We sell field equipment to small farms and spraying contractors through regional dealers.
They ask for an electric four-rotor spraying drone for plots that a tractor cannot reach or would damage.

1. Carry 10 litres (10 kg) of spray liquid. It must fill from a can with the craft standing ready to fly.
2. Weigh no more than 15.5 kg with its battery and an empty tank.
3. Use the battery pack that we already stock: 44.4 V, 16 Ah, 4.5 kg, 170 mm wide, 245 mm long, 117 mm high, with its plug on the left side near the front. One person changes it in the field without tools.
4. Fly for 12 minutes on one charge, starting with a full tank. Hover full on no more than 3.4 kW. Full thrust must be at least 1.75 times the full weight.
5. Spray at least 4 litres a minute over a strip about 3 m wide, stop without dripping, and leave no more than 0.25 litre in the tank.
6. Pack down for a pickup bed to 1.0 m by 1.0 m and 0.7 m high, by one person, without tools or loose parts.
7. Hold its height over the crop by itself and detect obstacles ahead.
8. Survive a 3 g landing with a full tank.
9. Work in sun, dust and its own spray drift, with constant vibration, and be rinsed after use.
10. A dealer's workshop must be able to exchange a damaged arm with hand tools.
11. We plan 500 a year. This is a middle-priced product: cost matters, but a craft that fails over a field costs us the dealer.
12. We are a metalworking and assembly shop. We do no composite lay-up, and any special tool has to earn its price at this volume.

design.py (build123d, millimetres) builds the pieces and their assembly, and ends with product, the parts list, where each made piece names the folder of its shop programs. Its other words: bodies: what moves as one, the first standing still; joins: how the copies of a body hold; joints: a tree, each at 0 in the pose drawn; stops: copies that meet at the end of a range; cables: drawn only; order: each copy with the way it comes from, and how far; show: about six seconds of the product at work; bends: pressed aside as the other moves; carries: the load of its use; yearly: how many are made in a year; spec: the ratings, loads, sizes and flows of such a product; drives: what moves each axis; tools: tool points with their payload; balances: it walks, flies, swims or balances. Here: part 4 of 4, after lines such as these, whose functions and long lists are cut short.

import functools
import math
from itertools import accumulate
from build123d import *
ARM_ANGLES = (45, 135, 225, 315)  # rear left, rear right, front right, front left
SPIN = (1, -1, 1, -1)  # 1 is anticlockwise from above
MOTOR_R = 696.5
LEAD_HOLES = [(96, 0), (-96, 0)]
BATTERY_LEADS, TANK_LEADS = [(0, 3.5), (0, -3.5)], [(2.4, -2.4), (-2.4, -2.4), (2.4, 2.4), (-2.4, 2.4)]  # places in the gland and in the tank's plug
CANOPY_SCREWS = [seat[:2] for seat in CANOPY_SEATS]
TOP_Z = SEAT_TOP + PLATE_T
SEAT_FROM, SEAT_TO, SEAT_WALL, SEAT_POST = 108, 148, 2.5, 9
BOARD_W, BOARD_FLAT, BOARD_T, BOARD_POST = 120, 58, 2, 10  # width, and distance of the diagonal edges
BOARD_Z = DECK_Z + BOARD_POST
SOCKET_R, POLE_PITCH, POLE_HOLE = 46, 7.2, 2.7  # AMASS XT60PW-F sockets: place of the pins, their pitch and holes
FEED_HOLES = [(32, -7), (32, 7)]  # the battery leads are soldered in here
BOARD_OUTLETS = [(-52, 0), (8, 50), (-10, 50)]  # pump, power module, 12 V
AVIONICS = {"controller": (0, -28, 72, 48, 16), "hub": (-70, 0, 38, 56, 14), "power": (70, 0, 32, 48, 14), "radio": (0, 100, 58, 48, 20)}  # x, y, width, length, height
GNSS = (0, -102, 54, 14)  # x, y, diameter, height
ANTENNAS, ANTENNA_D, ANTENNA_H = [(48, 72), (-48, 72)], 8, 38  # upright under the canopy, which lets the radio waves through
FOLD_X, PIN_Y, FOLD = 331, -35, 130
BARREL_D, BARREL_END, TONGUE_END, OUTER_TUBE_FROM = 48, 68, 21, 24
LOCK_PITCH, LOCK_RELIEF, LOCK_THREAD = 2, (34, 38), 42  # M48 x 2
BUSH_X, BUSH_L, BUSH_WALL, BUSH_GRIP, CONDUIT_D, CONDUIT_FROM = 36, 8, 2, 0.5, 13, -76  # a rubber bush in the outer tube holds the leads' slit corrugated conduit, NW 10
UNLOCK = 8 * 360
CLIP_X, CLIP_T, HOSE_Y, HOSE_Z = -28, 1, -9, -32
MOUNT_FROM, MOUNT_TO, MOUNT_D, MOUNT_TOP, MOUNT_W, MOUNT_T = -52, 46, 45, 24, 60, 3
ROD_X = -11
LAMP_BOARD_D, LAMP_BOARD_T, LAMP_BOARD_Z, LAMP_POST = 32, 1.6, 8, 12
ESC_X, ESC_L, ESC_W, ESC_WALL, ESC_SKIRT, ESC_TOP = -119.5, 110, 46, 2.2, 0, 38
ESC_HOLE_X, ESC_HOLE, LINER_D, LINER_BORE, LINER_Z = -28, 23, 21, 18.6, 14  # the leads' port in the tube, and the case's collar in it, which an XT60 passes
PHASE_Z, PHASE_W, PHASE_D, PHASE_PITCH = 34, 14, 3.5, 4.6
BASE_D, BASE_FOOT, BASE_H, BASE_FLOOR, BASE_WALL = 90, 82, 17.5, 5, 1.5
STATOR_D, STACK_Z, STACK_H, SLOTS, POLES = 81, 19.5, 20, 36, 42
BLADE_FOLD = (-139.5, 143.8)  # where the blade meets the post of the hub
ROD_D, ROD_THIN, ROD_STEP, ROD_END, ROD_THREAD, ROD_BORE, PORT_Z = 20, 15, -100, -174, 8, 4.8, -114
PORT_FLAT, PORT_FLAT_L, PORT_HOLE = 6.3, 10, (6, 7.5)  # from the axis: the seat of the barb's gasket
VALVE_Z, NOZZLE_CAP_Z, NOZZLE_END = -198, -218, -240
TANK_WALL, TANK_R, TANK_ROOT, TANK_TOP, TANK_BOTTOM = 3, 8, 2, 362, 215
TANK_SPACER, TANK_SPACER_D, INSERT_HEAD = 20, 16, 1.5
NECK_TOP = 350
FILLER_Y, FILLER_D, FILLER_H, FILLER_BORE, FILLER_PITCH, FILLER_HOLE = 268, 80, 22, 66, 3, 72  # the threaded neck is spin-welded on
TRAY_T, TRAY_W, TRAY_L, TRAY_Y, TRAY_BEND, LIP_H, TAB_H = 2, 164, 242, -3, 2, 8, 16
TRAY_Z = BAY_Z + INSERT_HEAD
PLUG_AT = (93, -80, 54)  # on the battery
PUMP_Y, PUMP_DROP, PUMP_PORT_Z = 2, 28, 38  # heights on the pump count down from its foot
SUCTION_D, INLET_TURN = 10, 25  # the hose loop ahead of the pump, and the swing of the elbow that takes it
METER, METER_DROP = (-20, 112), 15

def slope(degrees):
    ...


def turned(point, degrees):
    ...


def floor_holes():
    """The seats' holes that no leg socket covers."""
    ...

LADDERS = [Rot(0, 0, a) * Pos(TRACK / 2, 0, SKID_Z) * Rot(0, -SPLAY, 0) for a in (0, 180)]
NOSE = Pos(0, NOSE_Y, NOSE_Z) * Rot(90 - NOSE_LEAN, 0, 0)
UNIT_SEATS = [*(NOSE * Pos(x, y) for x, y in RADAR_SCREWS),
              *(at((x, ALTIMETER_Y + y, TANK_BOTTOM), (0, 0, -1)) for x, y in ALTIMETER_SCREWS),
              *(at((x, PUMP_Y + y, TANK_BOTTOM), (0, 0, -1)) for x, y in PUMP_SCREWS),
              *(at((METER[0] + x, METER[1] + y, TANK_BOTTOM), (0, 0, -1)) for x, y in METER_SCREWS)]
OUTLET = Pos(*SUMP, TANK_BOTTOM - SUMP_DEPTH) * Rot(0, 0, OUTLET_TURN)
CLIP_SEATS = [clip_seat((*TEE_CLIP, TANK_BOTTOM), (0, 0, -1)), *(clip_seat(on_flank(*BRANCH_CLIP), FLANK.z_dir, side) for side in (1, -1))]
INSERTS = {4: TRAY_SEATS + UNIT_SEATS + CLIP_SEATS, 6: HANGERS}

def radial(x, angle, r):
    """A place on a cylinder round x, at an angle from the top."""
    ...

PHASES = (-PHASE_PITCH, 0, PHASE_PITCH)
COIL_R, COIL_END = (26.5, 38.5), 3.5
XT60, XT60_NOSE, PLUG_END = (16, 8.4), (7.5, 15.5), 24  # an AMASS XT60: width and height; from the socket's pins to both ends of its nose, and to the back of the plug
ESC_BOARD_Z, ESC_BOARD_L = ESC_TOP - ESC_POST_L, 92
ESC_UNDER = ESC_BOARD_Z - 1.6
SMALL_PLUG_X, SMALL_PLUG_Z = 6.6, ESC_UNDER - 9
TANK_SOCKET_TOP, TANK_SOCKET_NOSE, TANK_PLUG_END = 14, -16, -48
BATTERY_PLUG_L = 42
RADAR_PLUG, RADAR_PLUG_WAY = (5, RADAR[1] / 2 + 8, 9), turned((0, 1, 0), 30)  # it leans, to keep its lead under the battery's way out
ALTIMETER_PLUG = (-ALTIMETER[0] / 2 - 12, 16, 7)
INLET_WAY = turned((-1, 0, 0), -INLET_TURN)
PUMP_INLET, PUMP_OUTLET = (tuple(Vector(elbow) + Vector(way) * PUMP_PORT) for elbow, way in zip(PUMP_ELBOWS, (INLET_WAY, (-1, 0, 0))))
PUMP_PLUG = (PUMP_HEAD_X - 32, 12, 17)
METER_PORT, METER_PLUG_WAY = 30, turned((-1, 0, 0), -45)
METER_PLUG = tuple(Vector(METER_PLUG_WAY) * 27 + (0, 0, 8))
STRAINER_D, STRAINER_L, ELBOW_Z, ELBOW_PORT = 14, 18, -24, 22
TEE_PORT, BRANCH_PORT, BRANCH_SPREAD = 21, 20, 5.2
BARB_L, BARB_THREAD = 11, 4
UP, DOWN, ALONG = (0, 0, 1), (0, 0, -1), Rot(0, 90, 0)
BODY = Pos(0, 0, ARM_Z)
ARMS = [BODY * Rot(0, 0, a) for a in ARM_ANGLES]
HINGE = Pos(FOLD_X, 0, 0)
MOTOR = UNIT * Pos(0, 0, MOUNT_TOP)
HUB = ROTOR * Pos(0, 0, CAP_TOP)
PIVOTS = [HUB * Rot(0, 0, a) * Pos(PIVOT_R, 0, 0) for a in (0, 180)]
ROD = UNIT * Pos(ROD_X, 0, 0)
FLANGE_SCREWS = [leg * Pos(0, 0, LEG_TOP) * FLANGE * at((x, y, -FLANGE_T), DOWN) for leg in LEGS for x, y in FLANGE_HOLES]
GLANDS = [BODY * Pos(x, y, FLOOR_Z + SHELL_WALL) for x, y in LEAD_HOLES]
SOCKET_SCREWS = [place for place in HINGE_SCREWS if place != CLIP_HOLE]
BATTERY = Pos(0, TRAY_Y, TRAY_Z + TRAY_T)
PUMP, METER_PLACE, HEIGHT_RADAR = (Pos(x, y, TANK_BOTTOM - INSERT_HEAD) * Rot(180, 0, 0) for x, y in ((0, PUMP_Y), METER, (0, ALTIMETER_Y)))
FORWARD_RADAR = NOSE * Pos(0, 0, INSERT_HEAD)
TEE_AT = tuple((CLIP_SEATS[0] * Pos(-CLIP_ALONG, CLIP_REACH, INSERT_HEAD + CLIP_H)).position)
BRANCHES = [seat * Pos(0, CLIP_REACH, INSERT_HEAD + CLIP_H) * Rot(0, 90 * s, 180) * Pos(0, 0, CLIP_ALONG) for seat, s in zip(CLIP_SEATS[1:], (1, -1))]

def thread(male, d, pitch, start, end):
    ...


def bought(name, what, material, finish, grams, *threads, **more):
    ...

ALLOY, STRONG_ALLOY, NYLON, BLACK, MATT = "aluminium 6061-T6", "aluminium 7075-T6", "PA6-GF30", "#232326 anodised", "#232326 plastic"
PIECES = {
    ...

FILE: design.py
    **bought("Filler neck", "spin-weld tank neck, thread 80 x 3", "HDPE", "#f1f1ef plastic", 36, thread(True, FILLER_D, FILLER_PITCH, (0, 0, 2), (0, 0, FILLER_H))),
    **bought("Filler gasket", "flat gasket 66 x 79 x 2.5, FKM", "rubber FKM", "black rubber", 7),
    **bought("Filler cap", "tank cap with breather valve, thread 80 x 3", "PP", MATT, 55, thread(False, FILLER_D, FILLER_PITCH, (0, 0, 0), (0, 0, FILLER_H - 3))),
}


def each(name, count, k=0):
    """The names of count copies: the first lot, or lot k."""
    return [f"{name}-{k * count + i + 1}" for i in range(count)]


def spot(place, point=(0, 0, 0)):
    return [round(v, 3) for v in (place * Pos(point)).position]


def way(place, direction):
    return [round(v, 5) for v in (place * Pos(direction)).position - place.position]


def blades(k):
    return each("Anticlockwise blade" if SPIN[k] > 0 else "Clockwise blade", 2, k // 2)


ON_ARM = {"Outer hinge": 1, "Outer tube": 1, "Tube key": 1, "Motor mount": 1, "Clamp screw": 1, "Motor base": 1, "Motor screw": 6, "Stator": 1, "Bearing outer ring": 2, "Controller case": 1, "Case screw": 2,
          "Controller strap": 1, "Strap screw": 2, "Speed controller": 1, "Heat sink": 1, "Heat sink screw": 4, "Lamp cap": 1, "Lamp board": 1, "Lamp board screw": 2, "Lamp cap screw": 2,
          "Rod bracket": 1, "Bracket screw": 2, "Drop rod": 1, "Rod washer": 1, "Rod screw": 1, "Hose barb": 1, "Nozzle gasket": 1, "Nozzle body": 1, "Nozzle tip": 1, "Nozzle cap": 1,
          "Lead bush": 1, "Bearing spring": 1, "Port seal": 1, "Controller seal": 1, "Controller screw": 2}
ON_ROTOR = {"Bearing inner ring": 2, "Bearing spacer": 1, "Motor shaft": 1, "Shaft washer": 1, "Shaft screw": 1, "Rotor cap": 1, "Magnet ring": 1, "Hub": 1, "Hub screw": 4,
            "Blade washer": 4, "Disc spring": 2, "Hub plate": 1, "Pivot screw": 2, "Hub plate screw": 1}
BODIES = {"frame": ["Lower shell-1"], "pump rotor": ["Pump rotor-1"]}
JOINTS = [{"name": "pump", "type": "hinge", "on": "frame", "moves": "pump rotor", "at": spot(PUMP, (0, 0, PUMP_DROP)), "axis": [1, 0, 0]}]
DRIVES = [{"joint": "pump", "by": ["Pump-1", "Pump rotor-1"], "rated": 0.19, "peak": 0.4, "speed": 18000}]
STOPS = []
SPUN_IN = [*each("Tank insert", len(INSERTS[4])), *each("Hanger insert", len(INSERTS[6]))]
ON_DECK = ["Flight controller-1", "Bus hub-1", "Power module-1", "Radio-1", "Satellite receiver-1", *each("Antenna", len(ANTENNAS))]
CONTROLLER_PLUGS = each("Power plug", 4, 1)
FITTINGS = ["Hose tee-1", *each("Hose branch", 2)]
JOINS = [["Canopy seal-1", "Lower shell-1", "glue"],
         ["Filler neck-1", "Tank-1", "weld"], ["Tank outlet-1", "Tank-1", "weld"],  # spin welds
         ["Battery plug-1", "Battery latch-1", "press"],  # held by its sprung contacts, and pulled out by hand
         ["Battery belt-1", "Battery-1", "tie"], ["Battery belt-1", "Battery tray-1", "tie"],  # drawn tight through its buckle and closed by hook and loop
         *([c, "Top plate-1", "press"] for c in each("Canopy nut", len(CANOPY_SCREWS))),
         *([clip, c, "clamp"] for clip, c in zip(each("Fitting clip", 3), FITTINGS)),
         *([c, "Tank-1", "weld"] for c in SPUN_IN),  # spin welds, leak-tested with those of the necks
         ["Tank lead plug-1", "Tank lead socket-1", "press"],  # held by its locking ring
         *([c, f"Skid-{i // 2 + 1}", "press"] for i, c in enumerate(each("Skid cap", 4))),
         *([c, "Top plate-1", "glue"] for c in ON_DECK)]  # on damping foam tape
for k, arm in enumerate(ARMS):
    n = k + 1
    BODIES[f"arm {n}"] = [*(c for name, count in ON_ARM.items() for c in each(name, count, k)), CONTROLLER_PLUGS[k]]
    BODIES[f"sleeve {n}"] = [f"Lock sleeve-{n}"]
    BODIES[f"rotor {n}"] = [c for name, count in ON_ROTOR.items() for c in each(name, count, k)]
    JOINTS += [
        {"name": f"fold {n}", "type": "hinge", "on": "frame", "moves": f"arm {n}", "at": spot(arm * HINGE, (0, PIN_Y, 0)), "axis": [0, 0, -1], "range": [0, FOLD],
         "after": {f"lock {n}": UNLOCK}, "holds_by": [each("Fold washer", 2, k)[0], f"Outer hinge-{n}"]},
        {"name": f"lock {n}", "type": "screw", "on": f"arm {n}", "moves": f"sleeve {n}", "at": spot(arm * HINGE), "axis": way(arm, (1, 0, 0)), "pitch": LOCK_PITCH,
         "range": [0, (BARREL_END - LOCK_THREAD + 4) / LOCK_PITCH * 360], "comes_out": True, "holds_by": [f"Sleeve leaf-{n}", f"Lock sleeve-{n}"]},
        {"name": f"rotor {n}", "type": "hinge", "on": f"arm {n}", "moves": f"rotor {n}", "at": spot(arm * MOTOR), "axis": [0, 0, SPIN[k]]}]
    DRIVES.append({"joint": f"rotor {n}", "by": [f"Stator-{n}", f"Magnet ring-{n}"], "rated": 3.4, "peak": 5, "speed": 24000})
    STOPS += [{"joint": f"fold {n}", "at": end, "between": [f"Outer hinge-{n}", f"Inner hinge-{n}"]} for end in (0, FOLD)]
    STOPS.append({"joint": f"lock {n}", "at": 0, "between": [f"Lock sleeve-{n}", f"Inner hinge-{n}"]})
    for side, pivot, copy, bush, washer in zip("ab", PIVOTS, blades(k), each("Blade bush", 2, k), each("Blade washer", 4, k)[2:]):
        BODIES[f"blade {n}{side}"] = [copy, bush]
        JOINS.append([copy, bush, "overmould"])
        JOINTS.append({"name": f"blade {n}{side}", "type": "hinge", "on": f"rotor {n}", "moves": f"blade {n}{side}", "at": spot(arm * pivot), "axis": [0, 0, SPIN[k]], "range": list(BLADE_FOLD), "holds_by": [washer, copy]})
        STOPS += [{"joint": f"blade {n}{side}", "at": end, "between": [copy, f"Hub-{n}"]} for end in BLADE_FOLD]
    JOINS += [[f"Arm grommet-{n}", f"Inner tube-{n}", "press"], [f"Power socket-{n}", "Power board-1", "solder"],
              [f"Power plug-{n}", f"Power socket-{n}", "press"], [CONTROLLER_PLUGS[k], f"Speed controller-{n}", "press"],  # held by their sprung contacts
              [f"Arm seat-{n}", f"Inner tube-{n}", "clamp"], [f"Lead bush-{n}", f"Outer tube-{n}", "press"], [f"Port seal-{n}", f"Controller case-{n}", "press"],
              [f"Inner tube-{n}", f"Inner hinge-{n}", "glue"], [f"Outer tube-{n}", f"Outer hinge-{n}", "glue"], [f"Motor mount-{n}", f"Outer tube-{n}", "clamp"], [f"Stator-{n}", f"Motor base-{n}", "glue"],
              [f"Magnet ring-{n}", f"Rotor cap-{n}", "press"], [f"Magnet ring-{n}", f"Rotor cap-{n}", "glue"],
              [f"Motor shaft-{n}", f"Rotor cap-{n}", "press"], [each("Bearing outer ring", 2, k)[0], f"Motor base-{n}", "press"]]


def step(copies, direction=None, travel=None):
    copies = [copies] if isinstance(copies, str) else copies
    return {"put": copies, **({"from": list(direction), "travel": travel} if direction else {})}


def group(name, first, steps, direction, travel):
    """Built aside, then put in as one."""
    return [{"group": name, "steps": [step(first), *steps]}, step(f"@{name}", direction, travel)]


def motor_unit(k):
    n, arm = k + 1, ARMS[k]
    rings = list(zip(each("Bearing outer ring", 2, k), each("Bearing inner ring", 2, k)))
    rotor = [step(f"Motor shaft-{n}", UP, 55), step(f"Magnet ring-{n}", DOWN, 45)]
    motor = [step(list(rings[0]), DOWN, 15), step(f"Bearing spacer-{n}", UP, 35), step(f"Bearing spring-{n}", UP, 10), step(list(rings[1]), UP, 10), step(f"Stator-{n}", UP, 30),
             *group(f"rotor {n}", f"Rotor cap-{n}", rotor, UP, 45), step(f"Shaft washer-{n}", DOWN, 10), step(f"Shaft screw-{n}", DOWN, 16)]
    rod = [step(f"Drop rod-{n}", DOWN, 5), step(f"Rod washer-{n}", UP, 32), step(f"Rod screw-{n}", UP, 45), step(f"Hose barb-{n}", way(arm, (-1, 0, 0)), 8),
           *group(f"nozzle {n}", f"Nozzle body-{n}", [step(f"Nozzle gasket-{n}", UP, 12)], DOWN, 12), step(f"Nozzle tip-{n}", DOWN, 5), step(f"Nozzle cap-{n}", DOWN, 28)]
    return [*group(f"motor {n}", f"Motor base-{n}", motor, UP, 10), step(each("Motor screw", 6, k), DOWN, 50),
            *group(f"rod {n}", f"Rod bracket-{n}", rod, DOWN, 15)]


def arm_steps(k):
    n, arm = k + 1, ARMS[k]
    out, left, right = (way(arm, v) for v in ((1, 0, 0), (0, 1, 0), (0, -1, 0)))
    screws = each("Hinge screw", len(SOCKET_SCREWS), k)
    washers = each("Blade washer", 4, k)
    unit = motor_unit(k)
    tube_unit = group(f"tube {n}", f"Outer tube-{n}", [step(f"Lead bush-{n}", way(arm, (-1, 0, 0)), 25)], out, 52)
    return [
        step(f"Inner hinge-{n}", out, 62), step(f"Hose clip-{n}", DOWN, 10), step(f"Hose clip screw-{n}", DOWN, 18),
        *(step([c for c, (_, a) in zip(screws, SOCKET_SCREWS) if a == angle], way(arm * radial(0, angle, 0), UP), 18) for angle in (0, 90, 180, 270)),
        *group(f"outer arm {n}", f"Outer hinge-{n}", [*tube_unit, step(f"Tube key-{n}", UP, 10), step(f"Lock sleeve-{n}", out, 400)], out, 35),
        step(each("Fold washer", 2, k), right, 20), step(f"Hinge pin-{n}", DOWN, 60), step(f"Pin washer-{n}", UP, 5), step(f"Pin screw-{n}", UP, 10),
        step(f"Sleeve leaf-{n}", left, 5), step(f"Hinge guard-{n}", left, 5), step(each("Leaf screw", 2, k), left, 40),
        step(f"Motor mount-{n}", out, 90), *group(f"case {n}", f"Controller case-{n}", [step(f"Port seal-{n}", DOWN, 20)], UP, 25), step(each("Case screw", 2, k), UP, 20),
        *unit, step([f"Clamp screw-{n}", *each("Bracket screw", 2, k)], right, 30),
        step(f"Controller strap-{n}", DOWN, 45), *(step(c, v, 10) for c, v in zip(each("Strap screw", 2, k), (left, right))),
        step(f"Controller seal-{n}", UP, 10), *group(f"controller {n}", f"Heat sink-{n}", [step(f"Speed controller-{n}", DOWN, 10), step(each("Controller screw", 2, k), DOWN, 28), step(CONTROLLER_PLUGS[k], DOWN, 12)], UP, 35),
        step(each("Heat sink screw", 4, k), UP, 30),
        *group(f"lamp {n}", f"Lamp cap-{n}", [step(f"Lamp board-{n}", way(arm, (-1, 0, 0)), 25), step(each("Lamp board screw", 2, k), way(arm, (-1, 0, 0)), 30)], out, 16),
        *(step(c, v, 10) for c, v in zip(each("Lamp cap screw", 2, k), (right, left))),
        step(f"Hub-{n}", UP, 5), step(each("Hub screw", 4, k), UP, 32), step(washers[:2], UP, 12),
        *(s for side, c, bush in zip("ab", blades(k), each("Blade bush", 2, k)) for s in group(f"blade {n}{side}", bush, [step(c, UP, 8)], UP, 20)), step(washers[2:], UP, 5),
        step(f"Hub plate-{n}", UP, 5), step(f"Hub plate screw-{n}", UP, 14), step(each("Disc spring", 2, k), UP, 10), step(each("Pivot screw", 2, k), UP, 32)]


def ladder_steps(j):
    side = LADDERS[j]
    down, out, inward = (way(side, v) for v in (DOWN, (1, 0, 0), (-1, 0, 0)))

    def bolts(row):
        head, nut = (inward, out) if row == 1 else (out, inward)
        return [step(each("Leg bolt", 2, 2 * row + j), head, 37), step(each("Leg nut", 2, 2 * row + j), nut, 12)]

    return [step(each("Leg", 2, j), down, 45), *bolts(0), step(f"Rung-{j + 1}", down, 360), *bolts(1), step(f"Rung-{j + 3}", down, 145), *bolts(2),
            step(each("Foot tee", 2, j), down, 38), *bolts(3), step(f"Skid-{j + 1}", (0, -1, 0), 330), *bolts(4),
            *(step(c, way(side, (0, s, 0)), 55) for c, s in zip(each("Skid cap", 2, j), (-1, 1)))]


TANK_STEPS = [
    *(step(c, way(place, UP), 20) for c, place in zip(SPUN_IN, INSERTS[4] + INSERTS[6])),  # each is spun into its drilled hole
    step("Tank outlet-1", DOWN, 8), step("Outlet strainer-1", DOWN, 5), step("Outlet elbow-1", DOWN, 30),
    step(["Pump-1", "Pump rotor-1"], DOWN, 10), step(["Flow meter-1", "Height radar-1"], DOWN, 10), step("Forward radar-1", way(NOSE, UP), 10),
    step(each("Unit screw", len(UNIT_SEATS))[:4], way(NOSE, UP), 32), step(each("Unit screw", len(UNIT_SEATS))[4:], DOWN, 60),
    *(s for n, (c, seat, on) in enumerate(zip(FITTINGS, CLIP_SEATS, ((1, 0, 0), *(way(b, DOWN) for b in BRANCHES))), 1)
      for s in (*group(f"fitting {n}", c, [step(f"Fitting clip-{n}", on, 18)], way(seat, UP), 60), step(f"Clip screw-{n}", way(seat, UP), 60))),
    step("Battery tray-1", UP, 25), step(each("Tray screw", 4), UP, 28), step("Filler neck-1", UP, 8), step("Filler gasket-1", UP, 5), step("Filler cap-1", UP, 25)]
ORDER = [
    step("Lower shell-1"), step(["Battery lead gland-1", "Tank lead socket-1"], UP, 66), step(each("Gland nut", 2), DOWN, 10), step("Bottom plate-1", UP, 62),
    step(each("Board post", 4), UP, 60), step(each("Post screw", 4), DOWN, 14),
    *group("power board", "Power board-1", [step(each("Power socket", 4), UP, 8)], UP, 50), step(each("Board screw", 4), UP, 50),
    step(each("Arm seat", 4), UP, 60), step(each("Floor screw", len(floor_holes())), DOWN, 15), step(each("Plate spacer", 4), UP, 60),
    step(each("Leg socket", 4), DOWN, 10), *(step(each(name, len(FLANGE_SCREWS)), DOWN, 60) for name in ("Socket sleeve", "Socket washer", "Socket screw")),
    *(step(f"{name}-{k + 1}", way(arm, (1, 0, 0)), travel) for name, travel in (("Arm grommet", 10), ("Inner tube", 62), ("Power plug", 10)) for k, arm in enumerate(ARMS)), step(each("Seat screw", 8), UP, 35),
    *group("deck", "Top plate-1", [step(each("Canopy nut", 6), DOWN, 5)], UP, 10), step(each("Deck screw", 20), UP, 14), step(each("Arm bolt", 4), UP, 58),
    step(ON_DECK, UP, 10),
    *ladder_steps(0), *ladder_steps(1),
    *group("tank", "Tank-1", TANK_STEPS, (0, 1, 0), 300),
    *(step(each("Tank spacer", 2, j), way(side, UP), 40) for j, side in enumerate(LADDERS)),
    *(step(each(name, 2, j), way(side, (1, 0, 0)), 48) for name in ("Tank washer", "Tank screw") for j, side in enumerate(LADDERS)), step("Tank lead plug-1", DOWN, 10),
    *(s for k in range(4) for s in arm_steps(k)),
    step("Canopy seal-1", UP, 55), step("Canopy-1", UP, 60), step(each("Canopy washer", 6), UP, 32), step(each("Canopy screw", 6), UP, 32),
    {"put": ["Battery-1", "Battery handle-1", "Battery latch-1", "Latch button-1"], "path": [[0, 0, LIP_H + 2], [0, -300, 0]]}, {"put": ["Battery belt-1"], "in_place": "wound"}, {"put": ["Battery plug-1"], "path": [[0, 42, 0], [130, 0, 0]]}]


def lead(d, finish, *corners, easy=0):
    """A cable or hose laid from corner to corner, each (body, point), in bends of a little over three diameters, or of the radius easy where there is room."""
    points, through = [Vector(p) for _, p in corners], []
    ways = [(b - a).normalized() for a, b in zip(points, points[1:])]
    for i, (body, _) in enumerate(corners):
        before, after = ways[max(i - 1, 0)], ways[min(i, len(ways) - 1)]
        turn, room = slope(before.get_angle(after) / 2), min((p - points[i]).length for p in points[max(i - 1, 0):i] + points[i + 1:i + 2])
        cut = max(3.3 * d * turn, min(easy * turn, 0.4 * room))
        for p, v in ((points[i] - before * cut, before), (points[i] + after * cut, after))[:1 + (cut > 0.05)]:
            through.append([body, [round(c, 2) for c in p], [round(c, 4) for c in v]])
    return {"d": d, "finish": finish, "through": through}


def fixed(place, *points):
    return [("frame", spot(place, p)) for p in points]


HOSE, RED, BLACK_LEAD = "#55575a rubber", "#c01818 rubber", "black rubber"
HERE, PORT_X, POLE_Z = Pos(), MOTOR_R + ESC_X + ESC_HOLE_X, BOARD_Z + BOARD_T + XT60[1] / 2
MODULE_Z = TOP_Z + 7.5
METER_LEVEL = TANK_BOTTOM - INSERT_HEAD - METER_DROP
COIL_FROM, COIL_STEP, COIL_CORNER = 136, 12, 18
CONDUIT = (FOLD_X + CONDUIT_FROM, FOLD_X + BUSH_X + BUSH_L + 6)  # it slides in the inner tube, and pushes the leads back as the arm opens


def spare(y, z):
    """Two loose turns in the inner tube, from a place in its section: 90 mm of slack, of which the fold takes 65."""
    turn = Vector(0, y, z).normalized() * COIL_CORNER
    return [(SEAT_FROM, y, z), *(tuple(turn.rotate(Axis.X, 90 * i) + (COIL_FROM + i * COIL_STEP, 0, 0)) for i in range(9))]


def arm_cables(k):
    arm, body = ARMS[k], f"arm {k + 1}"

    def outer(*points):
        return [(body, spot(arm, p)) for p in points]

    def in_conduit(y, z):
        return [*fixed(arm, (CONDUIT[0] - 6, y, z), (FOLD_X - 14, y, z)), *outer((FOLD_X + BUSH_X, y, z), (CONDUIT[1] + 6, y, z))]

    sx, sy = (math.copysign(1, c) for c in turned((1, 0), ARM_ANGLES[k]))
    plug, pole = SOCKET_R + PLUG_END, POLE_PITCH / 2
    power = [lead(4.2, colour, *fixed(arm, (plug, s * pole, POLE_Z), (plug + 10, s * pole, POLE_Z), *spare(s * 7, -6)), *in_conduit(s * 2.2, -1),
                  *outer((PORT_X - 40, s * pole, -6), (PORT_X, s * pole, -6), (PORT_X, s * pole, ESC_UNDER - PLUG_END))) for s, colour in ((1, RED), (-1, BLACK_LEAD))]
    x = (18 if sy > 0 else 6) * sx
    signal = lead(2.5, BLACK_LEAD, *fixed(BODY, (x, 0, MODULE_Z), (x, 24, MODULE_Z), (x, 24, 8 + 4 * sy)), *fixed(arm, (SEAT_FROM - 24, -8, 7), *spare(-8, 7)), *in_conduit(0, 2),
                  *outer((PORT_X - SMALL_PLUG_X, 0, 2), (PORT_X - SMALL_PLUG_X, 0, SMALL_PLUG_Z)))
    conduit = lead(CONDUIT_D, BLACK_LEAD, *fixed(arm, (CONDUIT[0], 0, 0), (FOLD_X - 14, 0, 0)), *outer((FOLD_X + BUSH_X, 0, 0), (CONDUIT[1], 0, 0)))
    lamp = [lead(1.4, colour, *outer((PORT_X + SMALL_PLUG_X, s, SMALL_PLUG_Z), (PORT_X + SMALL_PLUG_X, s, s), (MOTOR_R + MOUNT_TO + LAMP_BOARD_Z - 30, 0, s), (MOTOR_R + MOUNT_TO + LAMP_BOARD_Z, 0, s)))
            for s, colour in ((1, RED), (-1, BLACK_LEAD))]
    phases = [lead(PHASE_D, BLACK_LEAD, *outer((MOTOR_R + ESC_X + ESC_BOARD_L / 2, y, PHASE_Z), (MOTOR_R - BASE_D / 2 + 2, y, PHASE_Z), (MOTOR_R - 30, y, MOUNT_TOP + STACK_Z - COIL_END))) for y in PHASES]
    side, y = LADDERS[sx < 0], sy * sx
    branch, rod = BRANCHES[sx < 0], MOTOR_R + ROD_X - PORT_FLAT - BARB_L
    start = spot(branch, (0, sy * BRANCH_SPREAD, BRANCH_PORT))
    hose = lead(6, HOSE, ("frame", start), *fixed(branch, (0, sy * BRANCH_SPREAD, BRANCH_PORT + 14)), *fixed(side, (15, y * 40, 296), (15, y * 50, 370), (22, y * 62, 452)),
                *fixed(arm, (205, HOSE_Y, HOSE_Z), (FOLD_X + CLIP_X + 8, HOSE_Y, HOSE_Z)),
                *outer((FOLD_X + 90, HOSE_Y, HOSE_Z), (rod - 28, HOSE_Y / 2, HOSE_Z), (rod - 21, 0, PORT_Z), (rod, 0, PORT_Z)), easy=70)
    return [*power, signal, conduit, *lamp, *phases, hose]


def to_socket(x, y, z):
    """Down from the height z onto the tank's panel socket."""
    return [*fixed(BODY, (LEAD_HOLES[1][0] + x, y, z)), *fixed(GLANDS[1], (x, y, TANK_SOCKET_TOP))]


def down_the_leg(i):
    """From the tank's plug down between the legs and past the tank's rung."""
    return [*fixed(GLANDS[1], (*TANK_LEADS[i], TANK_PLUG_END), (*TANK_LEADS[i], TANK_PLUG_END - 10)), *fixed(LADDERS[1], (-10.5, 30 - 6 * i, 390), (-10.5, 30 - 6 * i, 315))]


def into(place, plug, direction, reach):
    """The last stretch of a lead, to its plug on a unit."""
    return fixed(place, tuple(Vector(plug) + Vector(direction) * reach), plug)


def hose_loop():
    """The suction hose: one easy bend from the tank's elbow to the pump's, behind the height radar."""
    a, b = Vector(spot(OUTLET, (0, ELBOW_PORT, ELBOW_Z))), Vector(spot(PUMP, PUMP_INLET))
    out, back = Vector(way(OUTLET, (0, 1, 0))), -Vector(way(PUMP, INLET_WAY))
    belly = (a + b) / 2 + (out - back).normalized() * (b - a).length / 2 * slope(out.get_angle(back) / 4)
    through = [["frame", [round(c, 2) for c in p], [round(c, 4) for c in v]] for p, v in ((a, out), (belly, (b - a).normalized()), (b, back))]
    return {"d": SUCTION_D, "finish": "#e4e6e8 plastic", "through": through}


def pair(*points):
    """A red and a black core side by side, inside the body."""
    return [lead(1.6, colour, *fixed(BODY * Pos(s, 0, s), *points)) for s, colour in ((-0.8, RED), (0.8, BLACK_LEAD))]


def from_hub(y, x):
    return fixed(BODY, (-47, y, MODULE_Z), (x, y, MODULE_Z), (x, y + 24, MODULE_Z), (x, y + 24, 8)) if y < 15 else fixed(BODY, (-47, y, MODULE_Z), (x, y, MODULE_Z), (x, y, 8))


# Supply, all from the 12S pack (44.4 V, 50.4 V full; 74 A hovering with a full tank, 220 A for seconds); pulling its anti-spark plug cuts every drive:
#   pack rail 44.4 V: two 8 AWG leads through a gland, soldered into the power board; 12 AWG with an XT60 at each end to each 80 A speed controller (56 A peak); MR60 and three 14 AWG phases on to each stator;
#     XT30 and fused leads to the pump's own driver (1.5 A) and to the power module
#   12 V, 2 A, from the power board's converter: the radio with its fan, the bus hub, and through it both radars
#   12 V, 0.1 A, from each speed controller: its lamp board
#   5 V, 3 A, from the power module: the flight controller, and through it the satellite receiver and, by way of the hub, the flow meter
# Throttle pulses go from the flight controller to each speed controller and to the pump; radars and radio talk on the hub's CAN bus; two coaxial leads join the radio to its antennas.
# All that hangs on the tank is fed through one 12-pole plug under the floor: pump 3 poles (supply, return, throttle), both radars 4 (12 V, return, CAN), flow meter 3.
# Liquid: tank, sump, strainer, 10 mm hose, pump, 8 mm hose, flow meter, tee with its bleed screw, two Y pieces, four 6 mm hoses, rods, anti-drip valves, tips: 5 l/min at 3.7 bar.
CABLES = [
    *(cable for k in range(4) for cable in arm_cables(k)),
    *(lead(6.5, colour, *fixed(BATTERY * Pos(PLUG_AT), (0, BATTERY_PLUG_L, -6 * s)), ("frame", [LEAD_HOLES[0][0], y, TRAY_Z + TRAY_T + PLUG_AT[2] - 6 * s]),
           *fixed(BODY, (LEAD_HOLES[0][0], y, 17), (*feed, 17), (*feed, BOARD_Z + BOARD_T))) for s, (_, y), feed, colour in zip((1, -1), BATTERY_LEADS, FEED_HOLES[::-1], (RED, BLACK_LEAD))),
    lead(3.5, BLACK_LEAD, *from_hub(18, -28), *to_socket(*TANK_LEADS[2], 9)),
    lead(3.5, BLACK_LEAD, *from_hub(6, -31), *to_socket(*TANK_LEADS[3], 14)),
    lead(4, BLACK_LEAD, *fixed(BODY, (*BOARD_OUTLETS[0], BOARD_Z + 12), (*BOARD_OUTLETS[0], 9)), *to_socket(*TANK_LEADS[0], 3)),
    lead(3, BLACK_LEAD, *fixed(BODY, (-47, -6, MODULE_Z), (-34, -4, MODULE_Z + 5), (-22, 12, MODULE_Z + 5), (-22, 28, MODULE_Z), (-22, 28, 16), (-60, -8, 18)), *to_socket(*TANK_LEADS[1], 18)),
    lead(1.6, BLACK_LEAD, *fixed(BODY, (0, 0, MODULE_Z), (0, 18, MODULE_Z), (0, 18, 21.5), (-60, 8, 21.5)), *to_socket(-6, 0, 21.5)),
    lead(3.5, BLACK_LEAD, *down_the_leg(0), *fixed(HERE, (-168, -60, 296), (-162, -136, 296), (-62, -166, 246)),
         *fixed(FORWARD_RADAR, (-47, -20, 20), (-40, RADAR_PLUG[1] + 6.5, 12)), *into(FORWARD_RADAR, RADAR_PLUG, RADAR_PLUG_WAY, 7.5)),
    lead(3.5, BLACK_LEAD, *down_the_leg(1), *fixed(HERE, (-165, -60, 289), (-153, -132, 286), (-92, -104, 216)), *into(HEIGHT_RADAR, ALTIMETER_PLUG, (-1, 0, 0), 16)),
    lead(4, BLACK_LEAD, *down_the_leg(2), *fixed(HERE, (-164, -26, 288), (-98, -26, 208)), *fixed(HERE, (-55, -20, 196)), *into(PUMP, PUMP_PLUG, (-1, 0, 0), 12)),
    lead(3, BLACK_LEAD, *down_the_leg(3), *fixed(HERE, (-164, 20, 288), (-100, 76, 214)), *into(METER_PLACE, METER_PLUG, METER_PLUG_WAY, 24)),
    *(lead(1.8, BLACK_LEAD, *fixed(BODY, (math.copysign(AVIONICS["radio"][2] / 2, x), 96, TOP_Z + 5), (x, 96, TOP_Z + 5), (x, y + ANTENNA_D / 2, TOP_Z + 5))) for x, y in ANTENNAS),
    *pair((*BOARD_OUTLETS[1], BOARD_Z + 12), (*BOARD_OUTLETS[1], MODULE_Z), (32, 12, MODULE_Z), (50, 12, MODULE_Z)),
    *pair((*BOARD_OUTLETS[2], BOARD_Z + 10), (*BOARD_OUTLETS[2], MODULE_Z + 6), (-30, -18, MODULE_Z + 18), (-47, -18, MODULE_Z)),
    *pair((*BOARD_OUTLETS[2], BOARD_Z + 10), (-6, 50, MODULE_Z + 2), (-6, 72, MODULE_Z + 2)),
    lead(2.5, BLACK_LEAD, *fixed(BODY, (50, -12, MODULE_Z), (43, -15, MODULE_Z), (42, -30, MODULE_Z), (36, -42, MODULE_Z))),
    lead(2.5, BLACK_LEAD, *fixed(BODY, (0, GNSS[1] + GNSS[2] / 2, TOP_Z + 4), (0, -52, TOP_Z + 4))),
    lead(2.5, BLACK_LEAD, *fixed(BODY, (-18, 72, MODULE_Z), (-18, 62, MODULE_Z), (-62, 46, MODULE_Z), (-62, 28, MODULE_Z))),
    lead(2.5, BLACK_LEAD, *fixed(BODY, (-66, -28, MODULE_Z), (-66, -42, MODULE_Z), (-36, -42, MODULE_Z))),
    hose_loop(),
    lead(8, "clear", *into(PUMP, PUMP_OUTLET, (-1, 0, 0), 70)[::-1], *into(METER_PLACE, (-METER_PORT, 0, METER_DROP), (-1, 0, 0), 34)),
    lead(8, "clear", *fixed(HERE, (METER[0] + METER_PORT, METER[1], METER_LEVEL), (TEE_AT[0], METER[1], TEE_AT[2]), (TEE_AT[0], TEE_AT[1] + TEE_PORT, TEE_AT[2]))),
    lead(8, "clear", *fixed(Pos(TEE_AT), (TEE_PORT, 0, 0), (TEE_PORT + 32, 0, 0)), *fixed(BRANCHES[0], (0, 0, -BRANCH_PORT - 28), (0, 0, -BRANCH_PORT))),
    lead(8, "clear", *fixed(Pos(TEE_AT), (-TEE_PORT, 0, 0), (-TEE_PORT - 115, 0, 0)), *fixed(BRANCHES[1], (0, 0, -BRANCH_PORT - 28), (0, 0, -BRANCH_PORT)))]


def all_four(name, value):
    return {f"{name} {n}": value for n in (1, 2, 3, 4)}


def blades_at(angle):
    """Both blades of each rotor swung back along their arm."""
    return {f"blade {n}{side}": s * spin * angle for n, spin in enumerate(SPIN, 1) for side, s in (("a", 1), ("b", -1))}

product = {
    "name": "Folding four-rotor crop sprayer, 10 litres",
    "yearly": 500,
    "pieces": PIECES,
    "bodies": BODIES,
    "joins": JOINS,
    "joints": JOINTS,
    "stops": STOPS,
    "bends": [[f"Sleeve leaf-{n}", f"Lock sleeve-{n}"] for n in (1, 2, 3, 4)],
    "drives": DRIVES,
    "tools": [{"on": "Tank-1", "at": [0, 10, 285], "payload_kg": 10}],
    "balances": True,
    "cables": CABLES,
    "order": ORDER,
    "carries": [{"on": ["Tank-1"], "newtons": 98}],
    "show": [{"move": {**all_four("rotor", 1800), "pump": 1800}, "seconds": 3, "steady": True}, {"move": {**all_four("lock", UNLOCK), **blades_at(80)}, "seconds": 0.8}, {"move": all_four("fold", 70), "seconds": 1.2},
             {"move": all_four("fold", 0), "seconds": 1}, {"move": {**all_four("lock", 0), **blades_at(0)}, "seconds": 0.6}],
    "spec": {"grams": 15500, "volts": 44.4, "watts": 3400, "run_hours": 0.2,
             "loads": [*({"on": f"Hub-{n}", "newtons": 137, "way": [0, 0, 1], "at": spot(arm * HUB)} for n, arm in enumerate(ARMS, 1)), {"in": "Tank-1", "bar": 0.02}, {"in": "Drop rod-1", "bar": 5},
                       {"on": "Tank-1", "newtons": 490, "way": [0, 0, -1]}],  # a 3 g landing with a full tank
             "flows": [{"of": "water", "bar": 0.02, "in": [0, FILLER_Y, NECK_TOP + 10], "out": spot(OUTLET, (0, ELBOW_PORT - 2, ELBOW_Z)), "bore": 1},  # the two ends of one path; hoses and pump lie between
                       {"of": "water", "bar": 3, "in": spot(ARMS[0] * ROD, (2 - PORT_FLAT - BARB_L, 0, PORT_Z)), "out": spot(ARMS[0] * ROD, (0, 0, NOZZLE_END - 1)), "bore": 1}]},
}
